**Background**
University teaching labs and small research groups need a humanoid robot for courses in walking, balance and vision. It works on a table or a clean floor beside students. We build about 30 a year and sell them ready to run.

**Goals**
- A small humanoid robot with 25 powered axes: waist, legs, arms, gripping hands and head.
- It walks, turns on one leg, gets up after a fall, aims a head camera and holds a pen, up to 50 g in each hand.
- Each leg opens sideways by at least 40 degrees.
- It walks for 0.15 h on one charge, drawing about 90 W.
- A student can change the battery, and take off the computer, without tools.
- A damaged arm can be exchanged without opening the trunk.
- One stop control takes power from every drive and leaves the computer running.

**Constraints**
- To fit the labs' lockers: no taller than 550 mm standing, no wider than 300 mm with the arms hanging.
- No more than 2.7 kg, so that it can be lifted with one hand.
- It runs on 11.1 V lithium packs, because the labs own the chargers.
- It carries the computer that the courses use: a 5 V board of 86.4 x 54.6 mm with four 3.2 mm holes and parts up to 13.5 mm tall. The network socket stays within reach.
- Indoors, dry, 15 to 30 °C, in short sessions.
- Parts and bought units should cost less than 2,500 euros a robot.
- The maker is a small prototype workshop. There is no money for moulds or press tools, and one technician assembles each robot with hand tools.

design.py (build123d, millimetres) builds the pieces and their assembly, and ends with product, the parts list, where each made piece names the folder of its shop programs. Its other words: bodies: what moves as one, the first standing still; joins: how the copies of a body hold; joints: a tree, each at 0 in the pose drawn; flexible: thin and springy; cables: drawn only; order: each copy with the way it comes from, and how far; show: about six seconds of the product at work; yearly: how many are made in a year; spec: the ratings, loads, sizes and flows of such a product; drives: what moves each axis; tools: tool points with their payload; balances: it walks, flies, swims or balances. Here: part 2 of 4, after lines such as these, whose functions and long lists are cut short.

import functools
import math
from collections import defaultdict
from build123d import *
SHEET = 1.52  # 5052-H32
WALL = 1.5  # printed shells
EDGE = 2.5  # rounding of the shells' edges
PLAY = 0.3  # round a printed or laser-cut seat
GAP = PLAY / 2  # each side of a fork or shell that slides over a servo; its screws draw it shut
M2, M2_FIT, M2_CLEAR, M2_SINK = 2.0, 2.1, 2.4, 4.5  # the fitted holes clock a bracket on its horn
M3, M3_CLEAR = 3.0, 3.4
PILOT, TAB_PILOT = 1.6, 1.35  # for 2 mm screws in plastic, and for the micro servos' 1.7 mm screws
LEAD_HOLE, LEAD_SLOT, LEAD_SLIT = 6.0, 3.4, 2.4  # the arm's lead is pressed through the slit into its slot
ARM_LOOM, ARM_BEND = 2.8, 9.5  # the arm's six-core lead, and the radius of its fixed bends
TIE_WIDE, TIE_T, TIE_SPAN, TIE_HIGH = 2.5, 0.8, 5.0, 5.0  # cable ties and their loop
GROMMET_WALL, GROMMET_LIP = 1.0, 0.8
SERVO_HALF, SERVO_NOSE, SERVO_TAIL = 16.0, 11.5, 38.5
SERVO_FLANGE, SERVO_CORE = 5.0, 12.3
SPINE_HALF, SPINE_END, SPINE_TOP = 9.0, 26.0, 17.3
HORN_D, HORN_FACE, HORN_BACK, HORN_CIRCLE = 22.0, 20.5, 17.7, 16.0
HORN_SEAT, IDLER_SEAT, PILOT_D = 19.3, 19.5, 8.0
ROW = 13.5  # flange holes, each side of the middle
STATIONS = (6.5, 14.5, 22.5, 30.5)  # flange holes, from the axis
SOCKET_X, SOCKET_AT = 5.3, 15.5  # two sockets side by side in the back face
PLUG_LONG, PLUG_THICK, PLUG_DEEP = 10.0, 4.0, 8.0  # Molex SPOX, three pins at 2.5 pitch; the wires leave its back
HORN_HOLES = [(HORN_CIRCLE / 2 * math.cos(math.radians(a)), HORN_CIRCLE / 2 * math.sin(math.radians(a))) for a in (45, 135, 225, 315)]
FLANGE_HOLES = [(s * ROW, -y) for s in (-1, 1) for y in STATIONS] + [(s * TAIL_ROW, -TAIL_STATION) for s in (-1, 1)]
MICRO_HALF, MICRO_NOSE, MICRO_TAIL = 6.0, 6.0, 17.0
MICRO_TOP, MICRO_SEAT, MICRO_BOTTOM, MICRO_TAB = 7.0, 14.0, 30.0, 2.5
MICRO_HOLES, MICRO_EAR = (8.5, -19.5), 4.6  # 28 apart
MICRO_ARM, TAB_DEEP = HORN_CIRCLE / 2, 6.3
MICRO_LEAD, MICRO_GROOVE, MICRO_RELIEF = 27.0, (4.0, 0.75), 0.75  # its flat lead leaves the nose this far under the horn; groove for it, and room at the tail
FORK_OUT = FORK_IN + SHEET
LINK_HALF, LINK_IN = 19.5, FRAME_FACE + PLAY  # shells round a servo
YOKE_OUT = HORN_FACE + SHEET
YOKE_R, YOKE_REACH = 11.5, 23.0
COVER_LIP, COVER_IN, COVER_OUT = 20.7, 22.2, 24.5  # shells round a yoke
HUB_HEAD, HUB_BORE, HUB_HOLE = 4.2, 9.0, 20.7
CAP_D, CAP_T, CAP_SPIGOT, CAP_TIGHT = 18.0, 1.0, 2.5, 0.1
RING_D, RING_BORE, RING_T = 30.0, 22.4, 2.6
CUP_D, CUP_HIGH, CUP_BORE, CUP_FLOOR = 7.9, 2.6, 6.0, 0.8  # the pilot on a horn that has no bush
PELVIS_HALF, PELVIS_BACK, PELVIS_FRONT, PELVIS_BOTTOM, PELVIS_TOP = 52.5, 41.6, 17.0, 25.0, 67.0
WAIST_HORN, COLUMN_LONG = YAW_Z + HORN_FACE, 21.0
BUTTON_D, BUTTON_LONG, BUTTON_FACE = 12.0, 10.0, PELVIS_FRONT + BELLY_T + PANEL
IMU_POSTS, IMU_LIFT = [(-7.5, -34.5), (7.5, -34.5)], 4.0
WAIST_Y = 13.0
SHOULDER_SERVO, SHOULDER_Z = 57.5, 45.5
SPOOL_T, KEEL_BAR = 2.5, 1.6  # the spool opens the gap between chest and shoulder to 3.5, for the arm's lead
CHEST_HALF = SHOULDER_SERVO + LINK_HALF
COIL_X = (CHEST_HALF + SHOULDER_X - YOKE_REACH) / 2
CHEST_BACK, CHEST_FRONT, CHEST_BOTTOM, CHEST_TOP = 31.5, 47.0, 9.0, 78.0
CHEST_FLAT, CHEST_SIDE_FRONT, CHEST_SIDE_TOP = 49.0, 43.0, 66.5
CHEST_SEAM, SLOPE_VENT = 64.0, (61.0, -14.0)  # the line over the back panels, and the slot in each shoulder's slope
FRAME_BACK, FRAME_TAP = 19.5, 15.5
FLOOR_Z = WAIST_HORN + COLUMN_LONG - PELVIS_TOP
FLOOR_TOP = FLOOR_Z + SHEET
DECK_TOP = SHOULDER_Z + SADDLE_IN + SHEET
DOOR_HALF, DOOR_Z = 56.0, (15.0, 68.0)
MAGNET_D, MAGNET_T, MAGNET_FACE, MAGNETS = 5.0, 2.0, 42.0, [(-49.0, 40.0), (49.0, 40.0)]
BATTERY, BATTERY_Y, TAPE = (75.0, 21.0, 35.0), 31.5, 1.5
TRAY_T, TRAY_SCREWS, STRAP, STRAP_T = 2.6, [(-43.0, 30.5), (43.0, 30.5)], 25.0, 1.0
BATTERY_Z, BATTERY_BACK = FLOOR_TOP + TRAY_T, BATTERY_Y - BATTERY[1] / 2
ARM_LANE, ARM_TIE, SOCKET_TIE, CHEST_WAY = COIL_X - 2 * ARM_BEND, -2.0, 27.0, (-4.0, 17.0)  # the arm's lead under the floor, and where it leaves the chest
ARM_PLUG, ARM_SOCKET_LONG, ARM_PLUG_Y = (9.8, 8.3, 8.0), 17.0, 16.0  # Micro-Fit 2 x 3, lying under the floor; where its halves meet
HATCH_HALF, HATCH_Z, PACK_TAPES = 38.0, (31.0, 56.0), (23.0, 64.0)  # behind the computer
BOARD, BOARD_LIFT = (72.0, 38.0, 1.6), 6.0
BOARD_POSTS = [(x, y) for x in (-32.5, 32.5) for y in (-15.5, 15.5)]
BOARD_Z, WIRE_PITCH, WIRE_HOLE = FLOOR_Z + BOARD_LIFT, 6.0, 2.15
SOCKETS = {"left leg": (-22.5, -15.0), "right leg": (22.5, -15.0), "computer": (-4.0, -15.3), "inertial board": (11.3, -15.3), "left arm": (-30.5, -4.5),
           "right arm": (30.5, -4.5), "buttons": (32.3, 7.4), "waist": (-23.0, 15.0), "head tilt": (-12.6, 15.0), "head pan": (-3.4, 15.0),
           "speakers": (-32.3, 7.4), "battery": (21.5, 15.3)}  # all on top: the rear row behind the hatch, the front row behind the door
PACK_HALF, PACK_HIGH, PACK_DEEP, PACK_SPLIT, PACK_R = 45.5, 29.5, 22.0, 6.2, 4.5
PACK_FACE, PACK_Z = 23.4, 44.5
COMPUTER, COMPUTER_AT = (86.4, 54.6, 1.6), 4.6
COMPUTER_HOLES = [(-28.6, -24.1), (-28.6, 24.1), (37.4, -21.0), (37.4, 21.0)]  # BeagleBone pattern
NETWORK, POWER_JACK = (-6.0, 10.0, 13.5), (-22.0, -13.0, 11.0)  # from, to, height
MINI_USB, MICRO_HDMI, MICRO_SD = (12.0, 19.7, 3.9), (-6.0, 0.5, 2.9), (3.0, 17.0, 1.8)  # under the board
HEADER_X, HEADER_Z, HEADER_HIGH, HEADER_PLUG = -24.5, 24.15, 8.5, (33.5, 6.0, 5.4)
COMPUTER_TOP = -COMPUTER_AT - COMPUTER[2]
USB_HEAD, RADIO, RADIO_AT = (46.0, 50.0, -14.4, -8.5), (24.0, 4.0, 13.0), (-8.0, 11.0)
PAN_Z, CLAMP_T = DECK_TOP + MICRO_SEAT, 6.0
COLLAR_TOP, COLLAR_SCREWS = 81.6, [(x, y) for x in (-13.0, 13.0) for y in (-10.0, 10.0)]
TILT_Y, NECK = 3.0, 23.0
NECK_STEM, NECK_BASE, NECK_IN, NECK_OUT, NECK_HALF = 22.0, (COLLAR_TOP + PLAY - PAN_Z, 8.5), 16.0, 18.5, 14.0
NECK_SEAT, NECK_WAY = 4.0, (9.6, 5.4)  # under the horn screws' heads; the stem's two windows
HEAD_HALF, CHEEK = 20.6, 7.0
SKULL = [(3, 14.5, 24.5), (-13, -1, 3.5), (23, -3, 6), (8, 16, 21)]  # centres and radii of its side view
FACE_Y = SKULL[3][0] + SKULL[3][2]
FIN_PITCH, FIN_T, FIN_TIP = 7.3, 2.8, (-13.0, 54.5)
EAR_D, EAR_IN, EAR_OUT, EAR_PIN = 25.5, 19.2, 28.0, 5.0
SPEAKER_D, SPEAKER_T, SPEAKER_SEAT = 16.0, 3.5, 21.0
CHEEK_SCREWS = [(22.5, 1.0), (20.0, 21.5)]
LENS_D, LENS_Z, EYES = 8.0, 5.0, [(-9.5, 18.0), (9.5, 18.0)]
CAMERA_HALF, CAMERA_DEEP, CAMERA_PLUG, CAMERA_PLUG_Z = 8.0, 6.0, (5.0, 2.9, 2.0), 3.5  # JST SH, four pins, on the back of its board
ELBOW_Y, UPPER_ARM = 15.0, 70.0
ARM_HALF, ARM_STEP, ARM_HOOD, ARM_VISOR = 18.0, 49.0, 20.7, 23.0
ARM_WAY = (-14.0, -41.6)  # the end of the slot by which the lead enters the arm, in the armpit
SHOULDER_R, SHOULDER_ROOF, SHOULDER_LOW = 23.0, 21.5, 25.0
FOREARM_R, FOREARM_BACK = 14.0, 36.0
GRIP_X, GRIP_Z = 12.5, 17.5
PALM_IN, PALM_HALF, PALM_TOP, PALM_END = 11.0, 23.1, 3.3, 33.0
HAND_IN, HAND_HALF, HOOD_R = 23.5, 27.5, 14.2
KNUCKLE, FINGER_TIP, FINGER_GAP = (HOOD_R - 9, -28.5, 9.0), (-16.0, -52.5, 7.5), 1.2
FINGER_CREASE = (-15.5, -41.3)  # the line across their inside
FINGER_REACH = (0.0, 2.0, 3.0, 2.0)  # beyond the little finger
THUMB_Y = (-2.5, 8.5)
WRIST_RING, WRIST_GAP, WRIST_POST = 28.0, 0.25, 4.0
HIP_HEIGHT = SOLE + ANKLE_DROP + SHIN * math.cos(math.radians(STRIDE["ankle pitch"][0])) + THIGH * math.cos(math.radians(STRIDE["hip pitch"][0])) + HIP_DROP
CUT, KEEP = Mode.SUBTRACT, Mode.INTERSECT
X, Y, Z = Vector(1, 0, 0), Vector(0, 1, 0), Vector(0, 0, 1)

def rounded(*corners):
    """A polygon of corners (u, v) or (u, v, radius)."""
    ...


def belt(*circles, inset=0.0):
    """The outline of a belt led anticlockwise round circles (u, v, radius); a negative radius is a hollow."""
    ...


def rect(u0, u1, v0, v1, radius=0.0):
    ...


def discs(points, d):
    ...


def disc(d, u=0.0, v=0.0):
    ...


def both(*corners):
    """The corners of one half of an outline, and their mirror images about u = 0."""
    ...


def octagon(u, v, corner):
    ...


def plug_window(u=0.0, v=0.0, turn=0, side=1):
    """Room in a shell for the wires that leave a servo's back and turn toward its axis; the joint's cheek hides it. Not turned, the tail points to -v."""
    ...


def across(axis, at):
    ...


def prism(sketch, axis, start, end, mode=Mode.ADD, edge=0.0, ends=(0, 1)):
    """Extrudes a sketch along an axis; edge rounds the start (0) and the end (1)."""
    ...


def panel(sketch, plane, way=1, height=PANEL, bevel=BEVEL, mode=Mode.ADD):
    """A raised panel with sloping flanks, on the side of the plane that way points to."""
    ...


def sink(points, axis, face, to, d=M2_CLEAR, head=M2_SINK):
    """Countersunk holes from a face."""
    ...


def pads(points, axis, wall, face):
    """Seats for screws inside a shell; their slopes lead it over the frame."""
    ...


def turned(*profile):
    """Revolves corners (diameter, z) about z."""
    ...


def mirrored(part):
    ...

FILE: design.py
def make_waist_column():
    """Clamped between the waist horn and the chest floor by four long screws. Its foot takes the horn's pilot and rides on the thrust ring; its spigot centres the floor."""
    seat, bore, spigot, neck, top = CUP_D + 0.2, 4.5, PILOT_D - 0.2, HORN_D, RING_D - 2
    with BuildPart() as column:
        turned((bore, 4), (seat, 2), (seat, 0.4), (seat + 0.8, 0), (RING_D, 0), (RING_D, 2), (neck, 6), (neck, COLUMN_LONG - 5), (top, COLUMN_LONG - 2), (top, COLUMN_LONG),
               (spigot, COLUMN_LONG), (spigot, COLUMN_LONG + 1), (spigot - 0.8, COLUMN_LONG + 1.4), (bore, COLUMN_LONG + 1.4))
        prism(discs(HORN_HOLES, M2_CLEAR), "z", 0, COLUMN_LONG, CUT)
    return column.part


def make_shoulder_spool():
    """Between the shoulder's horn and its yoke; it rides on the thrust ring. The arm's lead coils round it and is tied to its keel, under the yoke's edge."""
    seat, spigot, rim, top = CUP_D + 0.2, PILOT_D - 0.2, RING_D / 2, SPOOL_T + SHEET
    slot = rect(-TIE_WIDE / 2 - PLAY, TIE_WIDE / 2 + PLAY, -rim, -YOKE_R - PLAY)
    with BuildPart() as spool:
        turned((0, 1.7), (seat, 1.7), (seat, 0.4), (seat + 0.8, 0), (RING_D, 0), (RING_D, SPOOL_T), (spigot, SPOOL_T), (spigot, top - 0.5), (spigot - 0.8, top - 0.1), (0, top - 0.1))
        prism(slot, "z", SPOOL_T - TIE_T - 0.4, SPOOL_T, CUT)
        prism((disc(RING_D) & rect(-8, 8, -rim, -YOKE_R - PLAY)) - (slot & rect(-rim, rim, KEEL_BAR - rim, 0)), "z", SPOOL_T, SPOOL_T + ARM_LOOM)
        prism(discs(HORN_HOLES, M2_CLEAR), "z", 0, SPOOL_T, CUT)
    return spool.part


def make_battery_tray():
    """Carries the whole pack, and keeps it off the hub board and the shoulder servos. The strap runs through a tunnel under it; the screws lie in ears beside it."""
    half, back, front, lane = BATTERY[0] / 2 + 0.5, BATTERY_BACK - 0.2, BATTERY_BACK + BATTERY[1], STRAP / 2 + 0.5
    low, high = BATTERY_Z + 10, BATTERY_Z + BATTERY[2] - 4
    with BuildPart() as tray:
        prism(rect(-half - WALL, half + WALL, back - WALL, front) + belt(*((x, y, 4.5) for x, y in TRAY_SCREWS)), "z", FLOOR_TOP, BATTERY_Z)
        for s in (-1, 1):
            prism(rounded((s * lane, BATTERY_Z), (s * (half + WALL), BATTERY_Z), (s * (half + WALL), high), (s * 30, high, 2), (s * 24, low, 3), (s * lane, low, 2)),
                  "y", back - WALL, back)
            prism(rounded((back, BATTERY_Z), (front - 2, BATTERY_Z), (front - 2, low, 2), (back + 9, high, 3), (back, high)), "x", s * half, s * (half + WALL))
            prism(rounded((s * half, front - 5), (s * (half + 0.7), front - 2), (s * half, front - 2)), "z", BATTERY_Z, high, CUT)
            prism(rect(s * 25, s * 35, back + 4, front - 5, 3), "z", FLOOR_TOP, BATTERY_Z, CUT)
        prism(rect(-lane, lane, back - WALL, front), "z", FLOOR_TOP, FLOOR_TOP + STRAP_T + 0.2, CUT)
        prism(rect(-lane, lane, back - WALL, BATTERY_BACK), "z", FLOOR_TOP, BATTERY_Z, CUT)
        sink(TRAY_SCREWS, "z", BATTERY_Z, FLOOR_TOP)
    return tray.part


CHEST_IN = SHOULDER_SERVO + FORK_OUT + PLAY


@functools.cache
def chest_form(inset):
    """The chest's skin, or the room inside it: full in the middle, falling to the shoulders."""
    end = CHEST_IN if inset else CHEST_HALF
    side = belt((3.5 - CHEST_BACK, CHEST_BOTTOM + 3.5, 3.5), (CHEST_FRONT - 14, CHEST_BOTTOM + 14, 14), (CHEST_FRONT - 30, CHEST_TOP - 30, 30),
                (-14, CHEST_TOP - 10, 10), (3.5 - CHEST_BACK, CHEST_SIDE_TOP - 1.5, 3.5), inset=inset)
    front = rounded(*both((end + 5, 0), (end + 5, CHEST_SIDE_TOP - inset), (CHEST_FLAT + 17 - inset / 2, CHEST_SIDE_TOP + 0.5 - inset, 10),
                          (CHEST_FLAT - inset / 2, CHEST_TOP + 0.5 - inset, 10)))
    plan = rounded(*both((end + 5, -CHEST_BACK - 1), (end + 5, CHEST_SIDE_FRONT - 1 - inset), (CHEST_FLAT + 1, CHEST_FRONT + 0.3 - inset, 20)))
    with BuildPart() as form:
        prism(side, "x", -end, end, edge=0 if inset else EDGE)
        prism(front, "y", -CHEST_BACK - 1, CHEST_FRONT + 1, KEEP)
        prism(plan, "z", 0, CHEST_TOP + 1, KEEP)
    return form.part


def chest_half(side, screws_at):
    """Back (-1) or front (1) half; open below, for the waist, its leads and air."""
    prism(rect(-66, 66, 3.5 - CHEST_BACK, 35, 3), "z", CHEST_BOTTOM - 1, CHEST_BOTTOM + 4, CUT)
    prism(discs(COLLAR_SCREWS, 6), "z", CHEST_TOP - 9, CHEST_TOP - 1)
    prism(discs(COLLAR_SCREWS, PILOT) + disc(NECK_STEM + 1), "z", CHEST_TOP - 9, CHEST_TOP, CUT)
    for s in (-1, 1):
        screws = [(screws_at, SHOULDER_Z + row) for row in (-ROW, ROW)]
        pads(screws, "x", s * CHEST_IN, s * (CHEST_IN - GAP))
        prism(rounded((s * CHEST_IN, -2), (s * (CHEST_IN + 0.5), 0), (s * CHEST_IN, 2)), "z", FLOOR_Z - 2, CHEST_SIDE_TOP - EDGE, CUT)  # lead-in at the seam
        sink(screws, "x", s * CHEST_HALF, s * (CHEST_IN - GAP))
    prism(disc(RING_D + 1, 0, SHOULDER_Z), "x", -CHEST_HALF, CHEST_HALF, CUT)
    split(bisect_by=Plane.XZ, keep=Keep.BOTTOM if side > 0 else Keep.TOP)


def make_chest_back():
    """With the bay for the computer; the hatch in it gives the hub board's rear plugs and screws."""
    bay, sill, wall = PACK_HALF + 0.8, PACK_Z - PACK_HIGH - PLAY, TAPE - PACK_FACE
    with BuildPart() as shell:
        add(chest_form(0))
        add(chest_form(WALL) - prism(rect(-bay - WALL, bay + WALL, -CHEST_BACK, wall + WALL), "z", sill - WALL, CHEST_TOP, Mode.PRIVATE), mode=CUT)
        prism(rect(-bay, bay, -CHEST_BACK - 1, wall), "z", sill, CHEST_TOP, CUT)
        chest_half(-1, -FRAME_TAP)
        prism(rect(-HATCH_HALF, HATCH_HALF, *HATCH_Z, 4), "y", wall, wall + WALL, CUT)
        prism(rect(HATCH_HALF - 3, USB_HEAD[1] + 0.5, PACK_Z - 2, PACK_Z + 2, 1.5), "y", -CHEST_BACK, wall + WALL, CUT)  # the camera's lead is laid in
        prism(rect(-11, 11, -PACK_FACE - PACK_DEEP + 1, 2 - CHEST_BACK, 1), "z", sill - WALL, sill)  # the ledge under the computer
        for s in (-1, 1):
            prism(rect(s * bay, s * CHEST_HALF, CHEST_SEAM - 0.7, CHEST_SEAM + 0.7), "y", -CHEST_BACK, 0.4 - CHEST_BACK, CUT)
            prism(belt((s * SLOPE_VENT[0], SLOPE_VENT[1], 4.5), (s * (SLOPE_VENT[0] + 8), SLOPE_VENT[1], 3)), "z", DECK_TOP, CHEST_TOP, CUT)
            (y, z), cowl = CHEST_WAY, CHEST_HALF + 3.4  # turns the arm's lead flat to the chest
            prism(rounded((s * CHEST_HALF, y - 14), (s * cowl, y - 8, 2), (s * cowl, y - 4), (s * CHEST_HALF, y - 4)), "z", z - 3, z + 3)
            for wide, low in ((LEAD_SLIT, CHEST_BOTTOM), (LEAD_SLOT, z - LEAD_SLOT / 2)):  # curved as the lead, which is laid in from below
                bend = (disc(2 * ARM_BEND + wide) - disc(2 * ARM_BEND - wide)) & rect(-20, 20, -20, 0)
                prism(Pos(s * (COIL_X - ARM_BEND), y) * bend, "z", low, z + LEAD_SLOT / 2, CUT)
    return shell.part


def door_block(gap):
    """The breastplate's share of the chest; its upper and lower edges are square to the curved skin, so that it seats like a plug."""
    low, high = DOOR_Z[0] - 1.2 * gap, DOOR_Z[1] + 1.3 * gap
    face = prism(rect(-DOOR_HALF - gap, DOOR_HALF + gap, low, high, 5 + gap), "y", 30, CHEST_FRONT + 3, Mode.PRIVATE)
    return face & prism(rounded((30, low + 10), (50, low - 3), (50, high + 8), (30, high - 9)), "x", -CHEST_HALF, CHEST_HALF, Mode.PRIVATE)


def make_chest_front():
    with BuildPart() as shell:
        add(chest_form(0))
        add(chest_form(WALL), mode=CUT)
        for x, z in MAGNETS:
            prism(rect(x * 0.9, x * 1.2, z - 6, z + 6), "y", MAGNET_FACE - 3.2, CHEST_FRONT - 1.8)
        add(door_block(PLAY) - prism(rect(-60, 60, MAGNETS[0][1] - 6, MAGNETS[0][1] + 6), "y", 0, MAGNET_FACE, Mode.PRIVATE), mode=CUT)
        prism(discs(MAGNETS, MAGNET_D + 0.2), "y", MAGNET_FACE - MAGNET_T, MAGNET_FACE, CUT)
        chest_half(1, STATIONS[2])
        prism(rect(-13, 13, 38, CHEST_FRONT + 8, 5), "z", CHEST_BOTTOM, DOOR_Z[0] + 3, CUT)  # a fingertip hooks the door from below
    return shell.part


def make_battery_door():
    """The breastplate: two raised lobes, whose ridges stand round a triangle. Magnets hold it."""
    face, low = across("y", CHEST_FRONT - 2), DOOR_Z[0] + 2
    with BuildPart() as door:
        add(chest_form(0))
        panel(rounded((-18, low + 1), (18, low + 1), (0, 50)), face, -1, 3.8, 3.4)
        for s in (-1, 1):
            panel((disc(100, s * 55, 60) - disc(150, s * 96, 74)) & rect(0, s * 48, low, 58.5), face, -1, 3.8, 3.4)
            lobe = rounded((s * 7, DOOR_Z[1] - 2, 8), (s * 10, 38, 30), (s * 31, low - 3, 8), (s * DOOR_HALF, low - 3, 14), (s * DOOR_HALF, DOOR_Z[1] - 2, 14))
            add(panel(lobe, across("y", CHEST_FRONT - 6), -1, 7.5, 6, Mode.PRIVATE) & chest_form(-0.8))
        add(chest_form(WALL), mode=CUT)
        add(door_block(0), mode=KEEP)
        prism(discs(MAGNETS, MAGNET_D + 3), "y", MAGNET_FACE, CHEST_FRONT - 1)
        prism(discs(MAGNETS, MAGNET_D + 0.2), "y", MAGNET_FACE, MAGNET_FACE + MAGNET_T, CUT)
    return door.part


def pack_box():
    """The computer's cover; its face against the chest is y = 0, its back toward -y."""
    prism(rect(-PACK_HALF, PACK_HALF, -PACK_HIGH, PACK_HIGH, PACK_R), "y", 0, -PACK_DEEP, edge=1.8, ends=(1,))
    prism(rect(WALL - PACK_HALF, PACK_HALF - WALL, WALL - PACK_HIGH, PACK_HIGH - WALL, PACK_R - WALL), "y", -WALL, WALL - PACK_DEEP, CUT)


def make_computer_tray():
    with BuildPart() as tray:
        pack_box()
        split(bisect_by=across("y", -PACK_SPLIT), keep=Keep.BOTTOM)
        prism(discs(COMPUTER_HOLES, 6), "y", -WALL, -COMPUTER_AT)
        sink(COMPUTER_HOLES, "y", 0, -COMPUTER_AT, head=4.1)
        prism(rect(-24, 24, -9, 9, 4), "y", 0, -WALL, CUT)  # the lead with its plug, and warm air into the chest
        prism(rect(-PACK_HALF, 12 - PACK_HALF, MINI_USB[0] - 1, MINI_USB[1] + 1), "y", 0, -COMPUTER_AT - PLAY, CUT)
        prism(rect(PACK_HALF - 3, PACK_HALF, MICRO_HDMI[0] - 2, MICRO_SD[1] + 0.5), "y", -WALL, -PACK_SPLIT, CUT)
    return tray.part


def make_computer_lid():
    with BuildPart() as lid:
        pack_box()
        split(bisect_by=across("y", -PACK_SPLIT), keep=Keep.TOP)
        prism(discs(COMPUTER_HOLES, 5.2), "y", -PACK_SPLIT, 1 - PACK_DEEP)
        prism(discs(COMPUTER_HOLES, PILOT), "y", -PACK_SPLIT, -PACK_SPLIT - 7, CUT)
        for z0, z1, high in (NETWORK, POWER_JACK):
            prism(rect(-PACK_SPLIT - high - PLAY, 0, z0 - PLAY, z1 + PLAY), "x", -PACK_HALF, 3 - PACK_HALF, CUT)
        prism(rect(-PACK_SPLIT - 7.5, 0, -7, 8), "x", PACK_HALF - 3, PACK_HALF, CUT)  # USB
        for x in range(-18, 19, 6):
            prism(rect(x - 1, x + 1, -18, -9, 0.9), "z", -PACK_HIGH, WALL - PACK_HIGH, CUT)  # vents below
    return lid.part


# Neck and head

def make_neck_collar():
    """Ties the chest's halves together and steadies the neck's stem."""
    with BuildPart() as collar:
        skirt = rect(-20.5, 20.5, TAPE - PACK_FACE, 16.5, 1.5)
        prism(skirt, "z", CHEST_TOP - 2.4, CHEST_TOP + 1)
        loft([across("z", CHEST_TOP + 1) * skirt, across("z", COLLAR_TOP) * rect(-17.5, 17.5, -19, 15, 1.5)], ruled=True)
        add(chest_form(0), mode=CUT)
        prism(disc(NECK_STEM + 2 * PLAY), "z", CHEST_TOP, COLLAR_TOP, CUT)
        sink(COLLAR_SCREWS, "z", COLLAR_TOP, CHEST_TOP, head=4.1)
    return collar.part


NECK_WAYS = [(4.5, -4.5), (-4.5, 4.5)]  # the camera's small plug (5 x 2.9) passes the first, those of tilt servo and speakers (7.8 x 4.5) the second
NECK_SCREWS = HORN_HOLES[::2]
TILT_SCREWS = [(TILT_Y + y, NECK) for y in (-MICRO_ARM, MICRO_ARM)]


def make_neck_yoke():
    """Under a knock its stem and base bear on the collar, not on the servo's shaft."""
    with BuildPart() as yoke:
        prism(disc(NECK_STEM), "z", 0, NECK_BASE[0])
        prism(rect(-NECK_OUT, NECK_OUT, -NECK_HALF, NECK_HALF, 1.5), "z", *NECK_BASE)
        prism(rect(-NECK_IN, NECK_IN, -NECK_HALF, WALL - NECK_HALF), "z", NECK_BASE[1], NECK_BASE[1] + 1.5)
        for s in (-1, 1):
            prism(belt((TILT_Y, NECK, 11), (3 - NECK_HALF, NECK_BASE[1] - 1, 1.5), (NECK_HALF - 3, NECK_BASE[1] - 1, 1.5)), "x", s * NECK_IN, s * NECK_OUT)
        prism(disc(EAR_PIN + 2 * PLAY, TILT_Y, NECK), "x", -NECK_OUT, NECK_OUT, CUT)
        sink(TILT_SCREWS, "x", NECK_OUT, NECK_IN)
        first, second = (Pos(*way) * Rot(0, 0, 45) * rect(-NECK_WAY[0] / 2, NECK_WAY[0] / 2, -NECK_WAY[1] / 2, NECK_WAY[1] / 2, 1) for way in NECK_WAYS)
        prism(discs(NECK_SCREWS, M2_CLEAR) + first + second, "z", 0, NECK_BASE[1], CUT)
        prism(discs(NECK_SCREWS, 4.6), "z", NECK_SEAT, NECK_BASE[1], CUT)
    return yoke.part


def micro_window(u=0.0, v=0.0, tail=-1):
    """The servo's plug goes in first. The root of its lead follows down the groove in the nose, and has 1.5 there while the case keeps to the tail."""
    wide, deep = MICRO_GROOVE
    case = rect(u - MICRO_HALF - PLAY, u + MICRO_HALF + PLAY, v - tail * (MICRO_NOSE + 0.2), v + tail * (MICRO_TAIL + MICRO_RELIEF))
    return case + rect(u - wide / 2, u + wide / 2, v, v - tail * (MICRO_NOSE + deep))


def make_servo_clamp():
    """A C that slides round the pan servo from the side, above its lead, and takes its two screws from under the deck."""
    with BuildPart() as clamp:
        mouth = rect(-MICRO_HALF - PLAY, MICRO_HALF, -MICRO_TAIL - 0.2, MICRO_NOSE + 0.2)
        prism(rect(-8.8, 4, MICRO_HOLES[1] - 3.2, MICRO_HOLES[0] + 3.2, 2) - mouth - discs([(0, y) for y in MICRO_HOLES], TAB_PILOT), "z", 0, CLAMP_T)
    return clamp.part


def make_head_crown():
    """Face, crown and nape with three fins; a bulkhead inside carries the tilt servo."""
    seat = NECK_IN - MICRO_SEAT
    with BuildPart() as head:
        prism(belt(*SKULL), "x", -HEAD_HALF, HEAD_HALF, edge=0.8)
        prism(belt(*SKULL, inset=-0.8) & rounded((10, 17), (33, 25.5), (26, 36.5)), "x", -15, 15)  # the band over the brow
        with BuildSketch(Plane.XY, mode=Mode.PRIVATE) as fin:
            with BuildLine():
                ThreePointArc((-10, 34), (-7.5, 45), FIN_TIP)
                Spline(FIN_TIP, (2, 53), (13, 46.5), (20, 32))
                Line((20, 32), (-10, 34))
            make_face()
            fillet(fin.vertices().sort_by(Axis.X)[0], 0.6)
        for k in (-1, 0, 1):
            prism(fin.sketch, "x", k * FIN_PITCH - FIN_T / 2, k * FIN_PITCH + FIN_T / 2)
        prism(belt(*SKULL, inset=WALL) + rect(-14.5, 19, -12, 0), "x", -HEAD_HALF, HEAD_HALF, CUT)
        for s in (-1, 1):
            prism(rect(-25, 0, -12, 6.5), "x", s * (NECK_IN - 1), s * HEAD_HALF, CUT)
        prism(rect(-10, 10, -6, -2.5, 1), "y", -18, -12, CUT)  # the notch in the nape
        prism(rounded((-9.1, -9), (-4, -12), (4, -12), (9.1, -9), (9.1, 37.5), (-9.1, 35)) - micro_window(tail=1) - discs([(0, -z) for z in MICRO_HOLES], TAB_PILOT),
              "x", seat - TAB_DEEP, seat)
        prism(discs(CHEEK_SCREWS, 5.4) + rect(23, FACE_Y - 0.5, -0.5, 2.5) + rounded((20, 19.5), (27.5, 21), (26.5, 25), (20, 23.5)), "x", -HEAD_HALF, HEAD_HALF)
        prism(rect(-9.5, 9.5, -3.5, LENS_Z + 9), "y", 15, FACE_Y - WALL, CUT)
        prism(discs(CHEEK_SCREWS, PILOT), "x", -HEAD_HALF, HEAD_HALF, CUT)
        prism(disc(LENS_D + 0.2, 0, LENS_Z) + discs(EYES, 4.5), "y", FACE_Y - 3, FACE_Y, CUT)
    return head.part


@functools.cache
def make_right_cheek():
    """The domed side of the head, notched for the ear and scooped over it."""
    def dome(inset, high):
        return [across("x", HEAD_HALF + high * rise) * belt(*[(u, v, r - inset) for u, v, r in ((3, 14.5, 24 - fall), (17, 3.5, 12 - fall * 0.9))]) for rise,
                fall in ((0, 0), (0.45, 1.2), (0.8, 3.8), (1, 8))]

    with BuildPart() as cheek:
        loft(dome(0, CHEEK))
        add(prism(belt((3, 14.5, 18), (15, 4.5, 6)), "x", HEAD_HALF, HEAD_HALF + 3.6, Mode.PRIVATE) - prism(disc(EAR_D + 4) + discs(CHEEK_SCREWS, 6), "x", 0, 30,
                        Mode.PRIVATE), mode=CUT)
        prism(disc(EAR_D + 0.2) + rect(-30, 0, -15, 6.5), "x", HEAD_HALF, EAR_OUT, CUT)
        loft([across("x", HEAD_HALF + 4) * disc(EAR_D - 1), across("x", EAR_OUT) * disc(EAR_D + 6, 0, 4)], mode=CUT)
        prism(discs(CHEEK_SCREWS, 4.4), "x", HEAD_HALF + 2.4, EAR_OUT, CUT)
        sink(CHEEK_SCREWS, "x", HEAD_HALF + 2.4, HEAD_HALF, head=4.1)
    return cheek.part


def make_left_cheek():
    return mirrored(make_right_cheek())


def make_ear_housing():
    """Holds a 16 mm speaker; its stub is the head's pivot in the neck yoke. z points outward, y up."""
    with BuildPart() as ear:
        turned((0, NECK_IN + 0.4), (EAR_PIN - 0.8, NECK_IN + 0.4), (EAR_PIN, NECK_IN + 0.8), (EAR_PIN, EAR_IN), (EAR_D, EAR_IN), (EAR_D, EAR_OUT), (EAR_D - 4, EAR_OUT),
               (EAR_D - 4, EAR_OUT - 3.6), (SPEAKER_D + PLAY, EAR_OUT - 3.6), (SPEAKER_D + PLAY, SPEAKER_SEAT), (0, SPEAKER_SEAT))
        for x in (-4, 0, 4):
            prism(rect(x - 1.2, x + 1.2, EAR_OUT - 3.6, EAR_OUT - 1.4), "y", -EAR_D, 0, CUT)  # sound slots below
        prism(rect(-1.5, 1.5, 5, EAR_D), "z", EAR_IN, SPEAKER_SEAT, CUT)  # lead
    return ear.part


def make_ear_disc():
    with BuildPart() as ear:
        turned((0, -1.2), (EAR_D - 4.2, -1.2), (EAR_D - 4.2, 0), (EAR_D - 0.5, 0), (EAR_D - 0.5, 1.6, 1.2), (0, 1.6))
    return ear.part

# Arm shells

@functools.cache
def make_right_shoulder_cover():
    """Drops over the yoke. The round of the hood turns with the arm, so that this can rise 120 degrees."""
    inner = 0.3 - YOKE_REACH
    corner = [(inner + 2.5, SHOULDER_ROOF - 2.5, 2.5), (inner + 5, -4, 5)]
    back = belt(*corner, (0, 17 - SHOULDER_LOW, 17), (SHOULDER_R - 21, SHOULDER_ROOF - 21, 21))
    with BuildPart() as cover:
        prism(back, "y", -COVER_LIP, -COVER_OUT, edge=2.2, ends=(1,))
        prism(belt(*corner, (0, 19 - SHOULDER_LOW, 16), (0, 0, ARM_HALF + 0.5)), "y", COVER_LIP, COVER_OUT, edge=2.2, ends=(1,))
        prism((back & rect(inner, -9.5, 0, 30)) - rect(inner + WALL, 0, -1, SHOULDER_ROOF - WALL, 1), "y", -COVER_LIP, COVER_LIP)
        prism(rounded((-30, -30), (YOKE_R + PLAY, -30), (YOKE_R + PLAY, YOKE_R + 0.2, YOKE_R), (-30, YOKE_R + 0.2)) + rect(0, 30, -30, -12), "y", -COVER_IN, COVER_IN, CUT)
        panel(rounded((-20.5, 19, 1.2), (-20, 1, 1.2), (-12.5, 7.5, 1.2), (-7, 14.5, 1.2)), across("y", COVER_OUT), -1, 0.8, 1)
        prism(disc(HUB_HOLE), "y", -COVER_OUT, COVER_OUT, CUT)
    return cover.part


def make_left_shoulder_cover():
    return mirrored(make_right_shoulder_cover())


ARM_SEAM = ELBOW_Y
ARM_SCREWS = [(x, -STATIONS[0]) for x in (-ROW, ROW)]
ARM_LID_SCREWS = [(x, -STATIONS[3]) for x in (-ROW, ROW)]
ELBOW_SCREW = (ELBOW_Y - STATIONS[1], ROW - UPPER_ARM)


def arm_half(side):
    """Back (-1) or front (1) of the upper arm: round over the roll servo, a box round the elbow servo that lies across it."""
    def elbow_box(inset):
        back, front, bottom = ELBOW_Y - SERVO_TAIL - PLAY - WALL, ELBOW_Y + SERVO_NOSE + 3, -UPPER_ARM - SERVO_HALF - PLAY - WALL
        return belt((back + 4, bottom + 4, 4), (front - 11, bottom + 11, 11), (front - 11, -ARM_STEP - 13, 11), (12, -ARM_STEP - 4, 4), (-18, -ARM_STEP - 4, 4),
                    (back + 4, -ARM_STEP - 7, 4), inset=inset)

    def upper(inset):
        half = ARM_HALF - inset
        return rect(-half, half, -ARM_STEP - 6, 0)

    def hood(inset, end, edge):
        """A drum about the roll axis, with a raised band, falling toward the front."""
        r = ARM_HOOD - inset
        return rounded((0, -end), (r - 1, -end, edge), (r - 1, -14.5), (r, -12), (r, 6, 20), (r - 1.8, end, edge), (0, end))

    prism(upper(0), "y", -LINK_HALF, LINK_HALF, edge=EDGE)
    prism(elbow_box(0), "x", -LINK_HALF, LINK_HALF, edge=EDGE)
    revolve(hood(0, LINK_HALF, 2), Axis.Y)
    prism(upper(WALL), "y", -LINK_IN, LINK_IN, CUT)
    revolve(hood(WALL, LINK_IN, 0), Axis.Y, mode=CUT)
    prism(elbow_box(WALL), "x", -LINK_IN, LINK_IN, CUT)
    prism(rect(EDGE - ARM_HALF, ARM_HALF - EDGE, 1 - ARM_STEP, 0) + disc(2 * (ARM_HALF - EDGE)), "y", WALL - LINK_HALF, LINK_HALF - WALL, CUT)
    prism(elbow_box(EDGE), "x", WALL - LINK_HALF, LINK_HALF - WALL, CUT)
    screws = ARM_SCREWS + ARM_LID_SCREWS * (side > 0)
    prism(discs(screws, 5.6), "y", side * SERVO_HALF, side * (LINK_HALF - WALL))
    if side < 0:
        for s in (-1, 1):
            pads([ELBOW_SCREW], "x", s * (LINK_HALF - WALL), s * LINK_IN)
        prism(plug_window(), "y", -LINK_HALF, -SERVO_HALF, CUT)
        prism(plug_window(ELBOW_Y, -UPPER_ARM, -90), "x", -LINK_HALF, -SERVO_HALF, CUT)
    prism(disc(HORN_D + 1.2), "y", -LINK_HALF, LINK_HALF, CUT)
    prism(disc(HORN_D + 1.2, ELBOW_Y, -UPPER_ARM), "x", -LINK_HALF, LINK_HALF, CUT)
    sink(screws, "y", side * LINK_HALF, side * SERVO_HALF)
    split(bisect_by=across("y", ARM_SEAM), keep=Keep.BOTTOM if side > 0 else Keep.TOP)


@functools.cache
def make_right_upper_arm_back():
    """A visor and a panel on its outer flank; the inner one slides over the arm's lead, which is slit in from the seam."""
    y, z = ARM_WAY
    with BuildPart() as shell:
        arm_half(-1)
        panel(rect(-13, 13, -48, -13, 9), across("x", ARM_HALF), 1, 2.2, 2.8)
        panel(rect(-12.4, 12.4, -47.4, -13.6, 8.4), across("x", ARM_HALF - WALL), 1, 2.2, 2.8, CUT)
        visor = rounded((ARM_HALF - 0.5, -11.5), (ARM_VISOR, -11.5, 0.6), (ARM_HOOD - 0.6, 4), (ARM_HALF - 0.5, 4)) - disc(2 * ARM_HOOD - WALL)
        prism(visor, "y", -12, 12)
        slot = rect(y, y + 12, z - LEAD_SLOT / 2, z + LEAD_SLOT / 2, 1.5) + rect(y + 6, ARM_SEAM, z - LEAD_SLIT / 2, z + LEAD_SLIT / 2)
        prism(slot, "x", -ARM_HALF, WALL - ARM_HALF, CUT)
        prism(rect(-2, 2, z - 3, z + 3), "y", -FORK_OUT, -FORK_OUT - TIE_T - 0.15, CUT)  # for the lead's tie
        for s in (-1, 1):
            sink([ELBOW_SCREW], "x", s * LINK_HALF, s * LINK_IN)
    return shell.part


def make_left_upper_arm_back():
    return mirrored(make_right_upper_arm_back())


def make_upper_arm_front():
    with BuildPart() as shell:
        arm_half(1)
        panel(octagon(10, 11, 4).moved(Pos(0, -35)), across("y", LINK_HALF), -1, 0.8, 1.6)
        prism(rect(-3, 3, ARM_SEAM - 2, ARM_SEAM + 11, 1.5), "z", -UPPER_ARM - SERVO_HALF - 3, -UPPER_ARM - 10, CUT)  # the hand's lead
    return shell.part


def make_forearm_shell():
    """Slides up over the elbow yoke; its heel reaches back on both sides of the elbow box. Under a knock the hand bears on its ring, not on the wrist servo's shaft."""
    floor = -YOKE_REACH - 0.2
    with BuildPart() as shell:
        prism(belt((0, 0, FOREARM_R), (3 - FOREARM_BACK, floor + 6, 3), (-12, floor + 12 - WALL, 12), (FOREARM_R - 3, floor + 3 - WALL, 3)), "x", -COVER_OUT, COVER_OUT, edge=2.2)
        prism(rect(-FOREARM_BACK, FOREARM_R, -30, 20) - rect(-12, FOREARM_R - 3, -30, floor), "x", -COVER_LIP, COVER_LIP, CUT)
        prism(rounded(*both((COVER_IN, floor, 2), (COVER_IN, 20))), "y", -YOKE_R - 0.2, YOKE_R + 0.2, CUT)
        prism(rect(-FOREARM_BACK, FOREARM_R, 5, 20), "x", -COVER_IN, COVER_IN, CUT)
        prism(disc(HUB_HOLE), "x", -COVER_OUT, COVER_OUT, CUT)
        prism(disc(WRIST_RING), "z", floor, floor - WALL)
        prism(disc(WRIST_RING) - disc(2 * MICRO_ARM + 5.5), "z", floor - WALL, WRIST_GAP - YOKE_REACH - PALM_TOP)
        room = belt(*((x, y, 4) for x, y in HORN_HOLES[::2])) + rect(-12, 0, 0, 12)  # for the horn and the lead
        prism(room & disc(2 * MICRO_ARM + 5.5), "z", floor, floor - WALL, CUT)
    return shell.part


@functools.cache
def make_right_palm():
    """Wrist servo from above, grip servo from the front; +x is the back of the hand. The forearm's ring bears on its top, and on the post across from it."""
    seat = HAND_IN - MICRO_SEAT
    with BuildPart() as palm:
        prism(rounded((-PALM_IN, -PALM_TOP, 1), (-PALM_IN, -PALM_END, 3), (GRIP_X - 4, -PALM_END), (GRIP_X - 4, -GRIP_Z - 22.3, 2), (GRIP_X + 4, -GRIP_Z - 22.3, 2),
                      (GRIP_X + 7.5, -GRIP_Z - 10, 5),
                      (GRIP_X + 7.5, 8 - GRIP_Z, 2), (GRIP_X + 2, 11.6 - GRIP_Z, 2), (GRIP_X - 6.5, 11.2 - GRIP_Z), (2, 10.6 - GRIP_Z), (-1, -PALM_TOP)), "y", -PALM_HALF, PALM_HALF)
        prism(belt((-6, -PALM_END + 4, 4.5), (-12, -42, 4.5), (-10.5, -51, 3.5), (-1, -42, -6), (-1, -PALM_END + 4, 4)), "y", *THUMB_Y, edge=1.5)
        prism(micro_window(), "z", 0, -MICRO_BOTTOM - PLAY, CUT)
        prism(rect(-MICRO_HALF - PLAY, MICRO_HALF + PLAY, -MICRO_TAIL - MICRO_EAR - 0.2, MICRO_NOSE + MICRO_EAR + 0.2), "z", 0, -MICRO_SEAT, CUT)
        prism(discs([(0, y) for y in MICRO_HOLES], TAB_PILOT), "z", -MICRO_SEAT, -MICRO_SEAT - TAB_DEEP, CUT)
        prism(rect(WALL - PALM_IN, 4, 12.5, PALM_HALF - WALL, 1), "z", 0, WALL - PALM_END, CUT)  # the leads' well
        prism(rect(WALL - PALM_IN, 0, -MICRO_ARM, MICRO_ARM), "z", 0, -MICRO_TOP, CUT)  # the leads swing here, under the horn, as the wrist turns
        prism(rect(0, 9.6, -6, 10) + rect(-3, 5, 0, 14), "z", 0, MICRO_NOSE - GRIP_Z, CUT)
        prism(rect(9, GRIP_X + MICRO_GROOVE[0] / 2, -GRIP_Z, MICRO_NOSE + 3.2 - GRIP_Z), "y", HAND_IN - MICRO_BOTTOM - PLAY, 0.5, CUT)  # the grip servo's lead turns here
        prism(rounded((9.6, -PALM_TOP), (WRIST_RING / 2, -PALM_TOP), (WRIST_RING / 2 + 1, -7), (9.6, -7)), "y", -WRIST_POST, WRIST_POST)
        prism(rect(WALL - PALM_IN, -MICRO_HALF - PLAY - WALL, WALL - PALM_HALF, 11), "z", 0, WALL - PALM_END, CUT)  # lightening
        prism(disc(2 * MICRO_ARM + 6, GRIP_X, -GRIP_Z), "y", HAND_IN - 3.6, HAND_IN, CUT)
        prism(rect(-3, 3, 0, 14), "z", -MICRO_SEAT - 8, -MICRO_BOTTOM - PLAY, CUT)
        prism(micro_window(GRIP_X, -GRIP_Z) + rect(GRIP_X, 30, -GRIP_Z - MICRO_TAIL - 0.2, -GRIP_Z - 9), "y", HAND_IN - MICRO_BOTTOM - PLAY, HAND_IN, CUT)
        prism(rect(GRIP_X - MICRO_HALF - PLAY, 30, -50, 0), "y", seat, HAND_IN, CUT)
        prism(rect(GRIP_X - 4.5, 30, -50, -PALM_END), "y", -PALM_HALF, seat - 20, CUT)
        prism(discs([(GRIP_X, z - GRIP_Z) for z in MICRO_HOLES], TAB_PILOT), "y", seat, seat - TAB_DEEP, CUT)
        prism(disc(PILOT_D + 0.2, GRIP_X, -GRIP_Z), "y", -PALM_HALF, COVER_OUT - IDLER_SEAT - HAND_HALF, CUT)
        prism(disc(M3 + 1, GRIP_X, -GRIP_Z), "y", -PALM_HALF, 8.5 - PALM_HALF, CUT)
    return palm.part


def make_left_palm():
    return mirrored(make_right_palm())


@functools.cache
def make_right_fingers():
    """Four fingers and the back of the hand as one block, forked round the palm."""
    def tip(reach, radius):
        return (FINGER_TIP[0] - 0.4 * reach, FINGER_TIP[1] - 0.9 * reach, radius)

    def side(reach=0.0, inset=0.0):
        return belt((0, 0, HOOD_R), (-17.5, -26, -12), tip(reach, FINGER_TIP[2]), KNUCKLE, inset=inset)

    pitch, edge = (2 * HAND_HALF + FINGER_GAP) / 4, 3.0
    with BuildPart() as fingers:
        prism(side() & rect(-30, 30, -16, 30), "y", edge - HAND_HALF, HAND_HALF - edge)
        prism(side(inset=2.3) & rect(-30, 30, -38, 0), "y", edge - HAND_HALF, HAND_HALF - edge)
        for k, reach in enumerate(FINGER_REACH):
            start, end = k * pitch - HAND_HALF, (k + 1) * pitch - FINGER_GAP - HAND_HALF
            prism(side(reach), "y", start, end, edge=edge)
            core = prism(side(reach, 1.7), "y", start + 1.7, end - 1.7, Mode.PRIVATE, edge - 1.7)
            add(core & prism(rect(-30, 10.3, -70, -22), "y", start, end, Mode.PRIVATE), mode=CUT)
        room = disc(2 * (HOOD_R - WALL)) + rounded((HOOD_R - WALL, 0), (HOOD_R - WALL, -9), (10.3, -14), (10.3, -25.5, 3), (-30, -25.5), (-30, 20), (8.5, 20), (0, 0))
        prism(room, "y", -HAND_IN, HAND_IN, CUT)
        prism(rounded((0, 0), (20, 9), (0, 20)), "y", -WRIST_POST - 0.6, WRIST_POST + 0.6, CUT)  # round the palm's post
        prism(disc(1.6, *FINGER_CREASE), "y", -HAND_HALF, HAND_HALF, CUT)
        for s in (-1, 1):
            outline = belt((5, -16, 2), (0, -16, 2), (-13.5, -27, -12), tip(FINGER_REACH[-(s > 0)], 3.6), (*KNUCKLE[:2], 4.5))
            panel(outline, across("y", s * HAND_HALF), -s, 0.6, 0.8)
        prism(disc(PILOT_D + 0.3), "y", -HAND_HALF, 0, CUT)
        prism(disc(HUB_HOLE), "y", COVER_OUT - YOKE_OUT - HAND_HALF, -HAND_HALF - 1, CUT)
        sink([(x, 0) for x in (-MICRO_ARM, MICRO_ARM)], "y", HAND_HALF, HAND_IN)
    return fingers.part


def make_left_fingers():
    return mirrored(make_right_fingers())


def make_hub_board():
    """The battery's two wires are soldered through it."""
    x, y = SOCKETS["battery"]
    with BuildPart() as board:
        prism(rect(-BOARD[0] / 2, BOARD[0] / 2, -BOARD[1] / 2, BOARD[1] / 2) - discs(BOARD_POSTS, 2.7), "z", 0, BOARD[2])
        prism(discs([(x + k * WIRE_PITCH / 2, y) for k in (-1, 1)], WIRE_HOLE), "z", 0, BOARD[2], CUT)
    return board.part


# Bought units

def socket(play):
    """The keyed section of a bus plug."""
    return rect(-PLUG_LONG / 2 - play, PLUG_LONG / 2 + play, -PLUG_THICK / 2 - play, PLUG_THICK / 2 + play) + rect(-1.5 - play, 1.5 + play, 0, PLUG_THICK / 2 + 0.8 + play)


@functools.cache
def make_servo_case():
    flange = rounded(*both((SERVO_HALF - 3, -SERVO_TAIL), (SERVO_HALF, 3 - SERVO_TAIL), (SERVO_HALF, SERVO_NOSE, 9)))
    with BuildPart() as case:
        prism(flange, "z", -SERVO_HALF, SERVO_HALF)
        prism(rounded(*both((SERVO_HALF - 1, -SERVO_HALF), (SERVO_HALF, 1 - SERVO_HALF), (SERVO_HALF, SERVO_HALF - 1), (SERVO_HALF - 1, SERVO_HALF))), "y",
              -SERVO_TAIL, SERVO_NOSE, KEEP)
        prism(rounded(*both((SERVO_HALF - 1, -SERVO_TAIL), (SERVO_HALF, 1 - SERVO_TAIL), (SERVO_HALF, SERVO_NOSE))).rotate(Axis.Z, -90), "x", -SERVO_HALF, SERVO_HALF, KEEP)
        core = rounded(*both((SERVO_CORE, 4 - SERVO_TAIL), (SERVO_CORE, SERVO_NOSE - 0.5, 11)))
        prism(rect(-20, 20, -40, 20) - core, "z", SERVO_FLANGE - SERVO_HALF, SERVO_HALF - SERVO_FLANGE, CUT)
        prism(rounded(*both((SPINE_HALF, -SPINE_END, 1.5), (SPINE_HALF, SPINE_HALF, SPINE_HALF))), "z", -SPINE_TOP, SPINE_TOP)
        prism(disc(12), "z", -IDLER_SEAT, 0)
        prism(discs(FLANGE_HOLES, M2), "z", -SERVO_HALF, SERVO_HALF, CUT)
        prism(disc(M3), "z", -IDLER_SEAT, 8 - IDLER_SEAT, CUT)
        prism(disc(PILOT_D), "z", 9.8, SPINE_TOP, CUT)
        for s in (-1, 1):
            prism(Pos(s * SOCKET_X, -SOCKET_AT) * socket(0), "z", -SPINE_TOP, PLUG_DEEP - SERVO_HALF, CUT)
    return case.part


@functools.cache
def make_servo_horn():
    with BuildPart() as horn:
        turned((0, 10), (PILOT_D - 0.1, 10), (PILOT_D - 0.1, HORN_BACK), (HORN_D, HORN_BACK), (HORN_D, HORN_FACE), (PILOT_D, HORN_FACE), (PILOT_D, HORN_SEAT),
               (M3, HORN_SEAT), (M3, HORN_SEAT - 8), (0, HORN_SEAT - 8))
        prism(discs(HORN_HOLES, M2), "z", HORN_BACK, HORN_FACE, CUT)
    return horn.part


def make_bus_plug():
    with BuildPart() as plug:
        prism(socket(0.02), "z", 0, PLUG_DEEP)
    return plug.part


def arm_pins(inset):
    return rect(inset - ARM_PLUG[0] / 2, ARM_PLUG[0] / 2 - inset, inset - ARM_PLUG[1], -inset, 0.4)


def make_arm_socket():
    """Its mouth is y = 0 and its top z = 0; the catch for the plug's latch is underneath."""
    low = -ARM_PLUG[1]
    with BuildPart() as housing:
        prism(arm_pins(0), "y", 0, ARM_SOCKET_LONG)
        prism(arm_pins(0.8), "y", 0, 6.2, CUT)
        prism(rounded((0.5, low), (2.5, low - 0.8), (3, low - 0.8), (3, low)), "x", -1.5, 1.5)
    return housing.part


def make_arm_plug():
    """In its socket's coordinates. Its six keyed pins are drawn as one tongue."""
    low, long = -ARM_PLUG[1], ARM_PLUG[2]
    with BuildPart() as plug:
        prism(arm_pins(0), "y", -long, 0)
        prism(arm_pins(0.85), "y", 0, 6)
        prism(rounded((1 - long, low), (1 - long, low - 1.8), (5, low - 1.8), (5, low - 1), (3.6, low - 0.2), (3.1, low - 0.2), (3.1, low - 0.9), (2.5 - long, low - 0.9),
                      (2.5 - long, low)), "x", -2, 2)
    return plug.part


def make_block(size):
    """Mated plugs and small modules; z = 0 is the underside."""
    with BuildPart() as block:
        prism(rect(-size[0] / 2, size[0] / 2, -size[1] / 2, size[1] / 2, 0.6), "z", 0, size[2])
    return block.part


def make_tie(span, high):
    """A closed cable tie round x; its inside runs from z = 0 down."""
    with BuildPart() as tie:
        prism(rect(-span / 2 - TIE_T, span / 2 + TIE_T, -high - TIE_T, TIE_T, TIE_T) - rect(-span / 2, span / 2, -high, 0), "x", -TIE_WIDE / 2, TIE_WIDE / 2)
        prism(rect(span / 2, span / 2 + 3, -high - TIE_T, 2.4 - high, 0.4), "x", -2.2, 2.2)
    return tie.part


def make_micro_case():
    with BuildPart() as case:
        prism(rect(-MICRO_HALF, MICRO_HALF, -MICRO_TAIL, MICRO_NOSE, 0.8), "z", -MICRO_BOTTOM, -MICRO_TOP)
        prism(rect(-MICRO_HALF, MICRO_HALF, -MICRO_TAIL - MICRO_EAR, MICRO_NOSE + MICRO_EAR, 2) - discs([(0, y) for y in MICRO_HOLES], M2), "z", -MICRO_SEAT, MICRO_TAB - MICRO_SEAT)
        prism(disc(11.6), "z", -MICRO_TOP, -3.5)
        prism(disc(4.9), "z", -8, -3.5, CUT)
    return case.part


def make_micro_horn():
    with BuildPart() as horn:
        prism(belt((-MICRO_ARM, 0, 2.2), (0, 0, 3.5), (MICRO_ARM, 0, 2.2), (0, 0, 3.5)) - discs([(-MICRO_ARM, 0), (MICRO_ARM, 0)], M2), "z", -2.4, 0)
        prism(disc(7), "z", -3.3, 0)
        prism(disc(4.8), "z", -7.9, 0)
    return horn.part


def make_battery():
    with BuildPart() as battery:
        prism(rect(-BATTERY[1] / 2, BATTERY[1] / 2, 0, BATTERY[2], 2), "x", -BATTERY[0] / 2, BATTERY[0] / 2)
    return battery.part


def make_battery_strap():
    """Round the pack and the tray's floor. Opened, its upper end draws the pack out."""
    front, low, top = BATTERY_BACK + BATTERY[1], FLOOR_TOP + STRAP_T + 0.2, BATTERY_Z + BATTERY[2]
    with BuildPart() as strap:
        outside = rounded((BATTERY_BACK - STRAP_T, low - STRAP_T, 1), (front + STRAP_T, low - STRAP_T, 1), (front + STRAP_T, top + STRAP_T, 3),
                          (BATTERY_BACK - STRAP_T, top + STRAP_T, 3))
        inside = rounded((BATTERY_BACK, low), (front, low), (front, top, 2), (BATTERY_BACK, top, 2))
        prism(outside + rect(front, front + 2 * STRAP_T, low + 6, top - 10) - inside, "x", -STRAP / 2, STRAP / 2)
    return strap.part


def make_tape(long, wide):
    with BuildPart() as tape:
        prism(rect(-long / 2, long / 2, -wide / 2, wide / 2), "z", 0, TAPE)
    return tape.part


def make_computer():
    """In the coordinates of its cover."""
    (long, wide, _), top = COMPUTER, COMPUTER_TOP
    with BuildPart() as computer:
        prism(rounded((-long / 2, -wide / 2, 6.4), (long / 2, -wide / 2, 12.7), (long / 2, wide / 2, 12.7), (-long / 2, wide / 2, 6.4)) - discs(COMPUTER_HOLES, 3.2),
              "y", -COMPUTER_AT, top)
        for (z0, z1, high), deep in ((NETWORK, 21), (POWER_JACK, 13.5)):
            prism(rect(top - high, top, z0, z1), "x", -PACK_HALF, deep - PACK_HALF)
        prism(rect(top - 11, top - 2.5, NETWORK[0] + 2, NETWORK[1] - 2), "x", -PACK_HALF, 14 - PACK_HALF, CUT)
        prism(disc(6.3, top - 6.5, sum(POWER_JACK[:2]) / 2) - disc(2, top - 6.5, sum(POWER_JACK[:2]) / 2), "x", -PACK_HALF, 9 - PACK_HALF, CUT)
        prism(rect(top - 7, top, -6.5, 7.5) - rect(top - 6.2, top - 1.2, -5.7, 6.7), "x", 30, 44)
        for s in (-1, 1):
            prism(rect(HEADER_X, 34, s * HEADER_Z - 2.55, s * HEADER_Z + 2.55), "y", top, top - HEADER_HIGH)
        prism(header_pins(0), "y", top - HEADER_HIGH, top - 4, CUT)
        prism(rect(-4, 11, -7, 8), "y", top, top - 1.4)
        for (z0, z1, high), x0, x1 in ((MINI_USB, -43.6, -34.5), (MICRO_HDMI, 36, 43.6), (MICRO_SD, 30, 45.3)):
            prism(rect(x0, x1, z0, z1), "y", -COMPUTER_AT, high - COMPUTER_AT)
    return computer.part


def header_pins(play):
    return rect(HEADER_X + 1 - play, HEADER_X + HEADER_PLUG[0] - 1 + play, -HEADER_Z - 1.6 - play, 1.6 + play - HEADER_Z)


def make_header_plug():
    """On pins 1 to 26 of the computer's header P9; the cores leave its side. Its pins are drawn as one tongue."""
    (long, wide, high), face = HEADER_PLUG, COMPUTER_TOP - HEADER_HIGH
    with BuildPart() as plug:
        prism(rect(HEADER_X, HEADER_X + long, -HEADER_Z - wide / 2, wide / 2 - HEADER_Z), "y", face, face - high)
        prism(header_pins(0.02), "y", face, face + 4)
    return plug.part


def make_usb_plug():
    """USB type A, flat and angled toward the chest."""
    with BuildPart() as plug:
        prism(rect(COMPUTER_TOP - 6.22, COMPUTER_TOP - 1.18, -5.72, 6.72), "x", 34, USB_HEAD[0])
        prism(rect(*USB_HEAD, 0.8), "z", -7, 8)
    return plug.part


def make_inertial_board():
    with BuildPart() as board:
        prism(rect(-10.5, 10.5, -3, 13, 1) - discs([(x, 0) for x, _ in IMU_POSTS], 2.7), "z", 0, 1.6)
        prism(rect(-2, 2, 3, 7) + rect(-5, 5, 9.5, 12.5), "z", 1.6, 3.5)
    return board.part


def camera_pins(wide, thick):
    middle = -CAMERA_DEEP - CAMERA_PLUG[1] / 2
    return rect(CAMERA_PLUG_Z - wide / 2, CAMERA_PLUG_Z + wide / 2, middle - thick / 2, middle + thick / 2)


def make_camera_plug():
    """In the camera's coordinates."""
    with BuildPart() as plug:
        prism(camera_pins(*CAMERA_PLUG[:2]), "x", -CAMERA_HALF, -CAMERA_HALF - CAMERA_PLUG[2])
        prism(camera_pins(4.64, 1.84), "x", -CAMERA_HALF, 3 - CAMERA_HALF)
    return plug.part


def make_camera():
    """Looks along z; the lens holder's face is z = 0. The socket for its lead opens toward -x."""
    with BuildPart() as camera:
        prism(rect(-CAMERA_HALF, CAMERA_HALF, -7.5, 7.5, 1), "z", -CAMERA_DEEP, -4.8)
        prism(camera_pins(CAMERA_PLUG[0] + 1, CAMERA_PLUG[1]), "x", -CAMERA_HALF, 4.25 - CAMERA_HALF)
        prism(camera_pins(4.6, 1.8), "x", -CAMERA_HALF, 3.2 - CAMERA_HALF, CUT)
        prism(rect(-5, 5, -5, 5), "z", -4.8, 0)
        prism(disc(LENS_D), "z", 0, WALL)
        prism(disc(4), "z", WALL - 0.5, WALL, CUT)
    return camera.part


def make_speaker():
    with BuildPart() as speaker:
        turned((0, 0), (SPEAKER_D, 0), (SPEAKER_D, SPEAKER_T), (SPEAKER_D - 2, SPEAKER_T), (6, SPEAKER_T - 1), (0, SPEAKER_T - 1))
    return speaker.part


def make_button(high):
    """Push switch with a short body and a flat head; the panel's face is z = 0."""
    with BuildPart() as button:
        turned((0, -BUTTON_LONG), (BUTTON_D, -BUTTON_LONG), (BUTTON_D, 0), (15, 0), (15, high / 2), (CAP_D, high / 2), (CAP_D, high, high / 3), (0, high))
    return button.part


def make_screw(kind, d, long):
    """Pan, cap, button and countersunk heads; z = 0 is the face that bears, or the top of a countersunk head."""
    heads = {"ISO7045": [(2 * d, 0), (2 * d, 0.35 * d), (1.2 * d, 0.8 * d), (0, 0.8 * d)], "TAPPING": [(1.9 * d, 0), (1.9 * d, 0.48 * d), (1.27 * d, 0.83 * d), (0, 0.83 * d)],
             "ISO7380": [(1.9 * d, 0), (1.9 * d, 0.1 * d), (1.7 * d, 0.24 * d), (0.77 * d, 0.55 * d), (0, 0.55 * d)], "ISO10642": [(2.24 * d, 0), (0, 0)], "WOOD": [(2 * d, 0), (0, 0)],
             "ISO4762": [(1.9 * d, 0), (1.9 * d, 0.9 * d), (1.7 * d, d), (0, d)]}
    neck = {"ISO10642": -0.62 * d, "WOOD": -0.5 * d}.get(kind, 0)
    tip = {"TAPPING": [(0.2 * d, -long), (d, 0.8 * d - long)], "WOOD": [(0.1 * d, -long), (d, 1.2 * d - long)]}.get(kind, [(0.8 * d, -long), (d, 0.1 * d - long)])
    with BuildPart() as screw:
        turned((0, -long), *tip, (d, neck), *heads[kind])
    return screw.part


def make_nut(d, flats, high):
    with BuildPart() as nut:
        with BuildSketch():
            RegularPolygon(flats / 2, 6, major_radius=False)
            Circle(d / 2, mode=CUT)
        extrude(amount=high)
    return nut.part


def make_lock_nut():
    with BuildPart() as nut:
        add(make_nut(M2, 4, 1.6))
        turned((M2, 1.6), (3.8, 1.6), (3.2, 2.2), (M2, 2.2))
    return nut.part


def make_sleeve(bore, *steps):
    """Clinch nuts, standoffs, inserts, magnets and grommets: steps of (diameter, from, to)."""
    with BuildPart() as sleeve:
        for d, start, end in steps:
            prism(disc(d) - disc(bore) if bore else disc(d), "z", start, end)
    return sleeve.part


def make_grommet(hole, grip):
    lip = hole + 2 * GROMMET_WALL
    return make_sleeve(hole - 2 * GROMMET_WALL, (lip, -GROMMET_LIP, 0), (hole, 0, grip), (lip, grip, grip + GROMMET_LIP))


# The axes. Each body has a frame on its axis; ranges count from standing straight.

frames, joints, limits = {"pelvis": Pos(0, 0, HIP_HEIGHT)}, [], {}
SIDES = ((-1, "left"), (1, "right"))


def point(body, at):
    return [round(v, 3) for v in (frames[body] * Pos(*at)).position]


def direction(body, way):
    return [round(v, 6) for v in ((frames[body] * Pos(*way)).position - frames[body].position).normalized()]


def hinge(name, on, moves, at, axis, low, high, angle=0):
    frames[moves] = frames[on] * Pos(*at) * Location((0, 0, 0), tuple(axis), angle)
    limits[name] = (low, high, angle)
    joints.append({"name": name, "type": "hinge", "on": on, "moves": moves, "at": point(on, at), "axis": direction(on, axis), "range": [low - angle, high - angle]})


hinge("waist", "pelvis", "chest", (0, 0, PELVIS_TOP), Z, -45, 45)
frames["chest"] *= Pos(0, -WAIST_Y, 0)
hinge("head pan", "chest", "neck", (0, 0, PAN_Z), Z, -80, 80)
hinge("head tilt", "neck", "head", (0, TILT_Y, NECK), X, -30, 30)
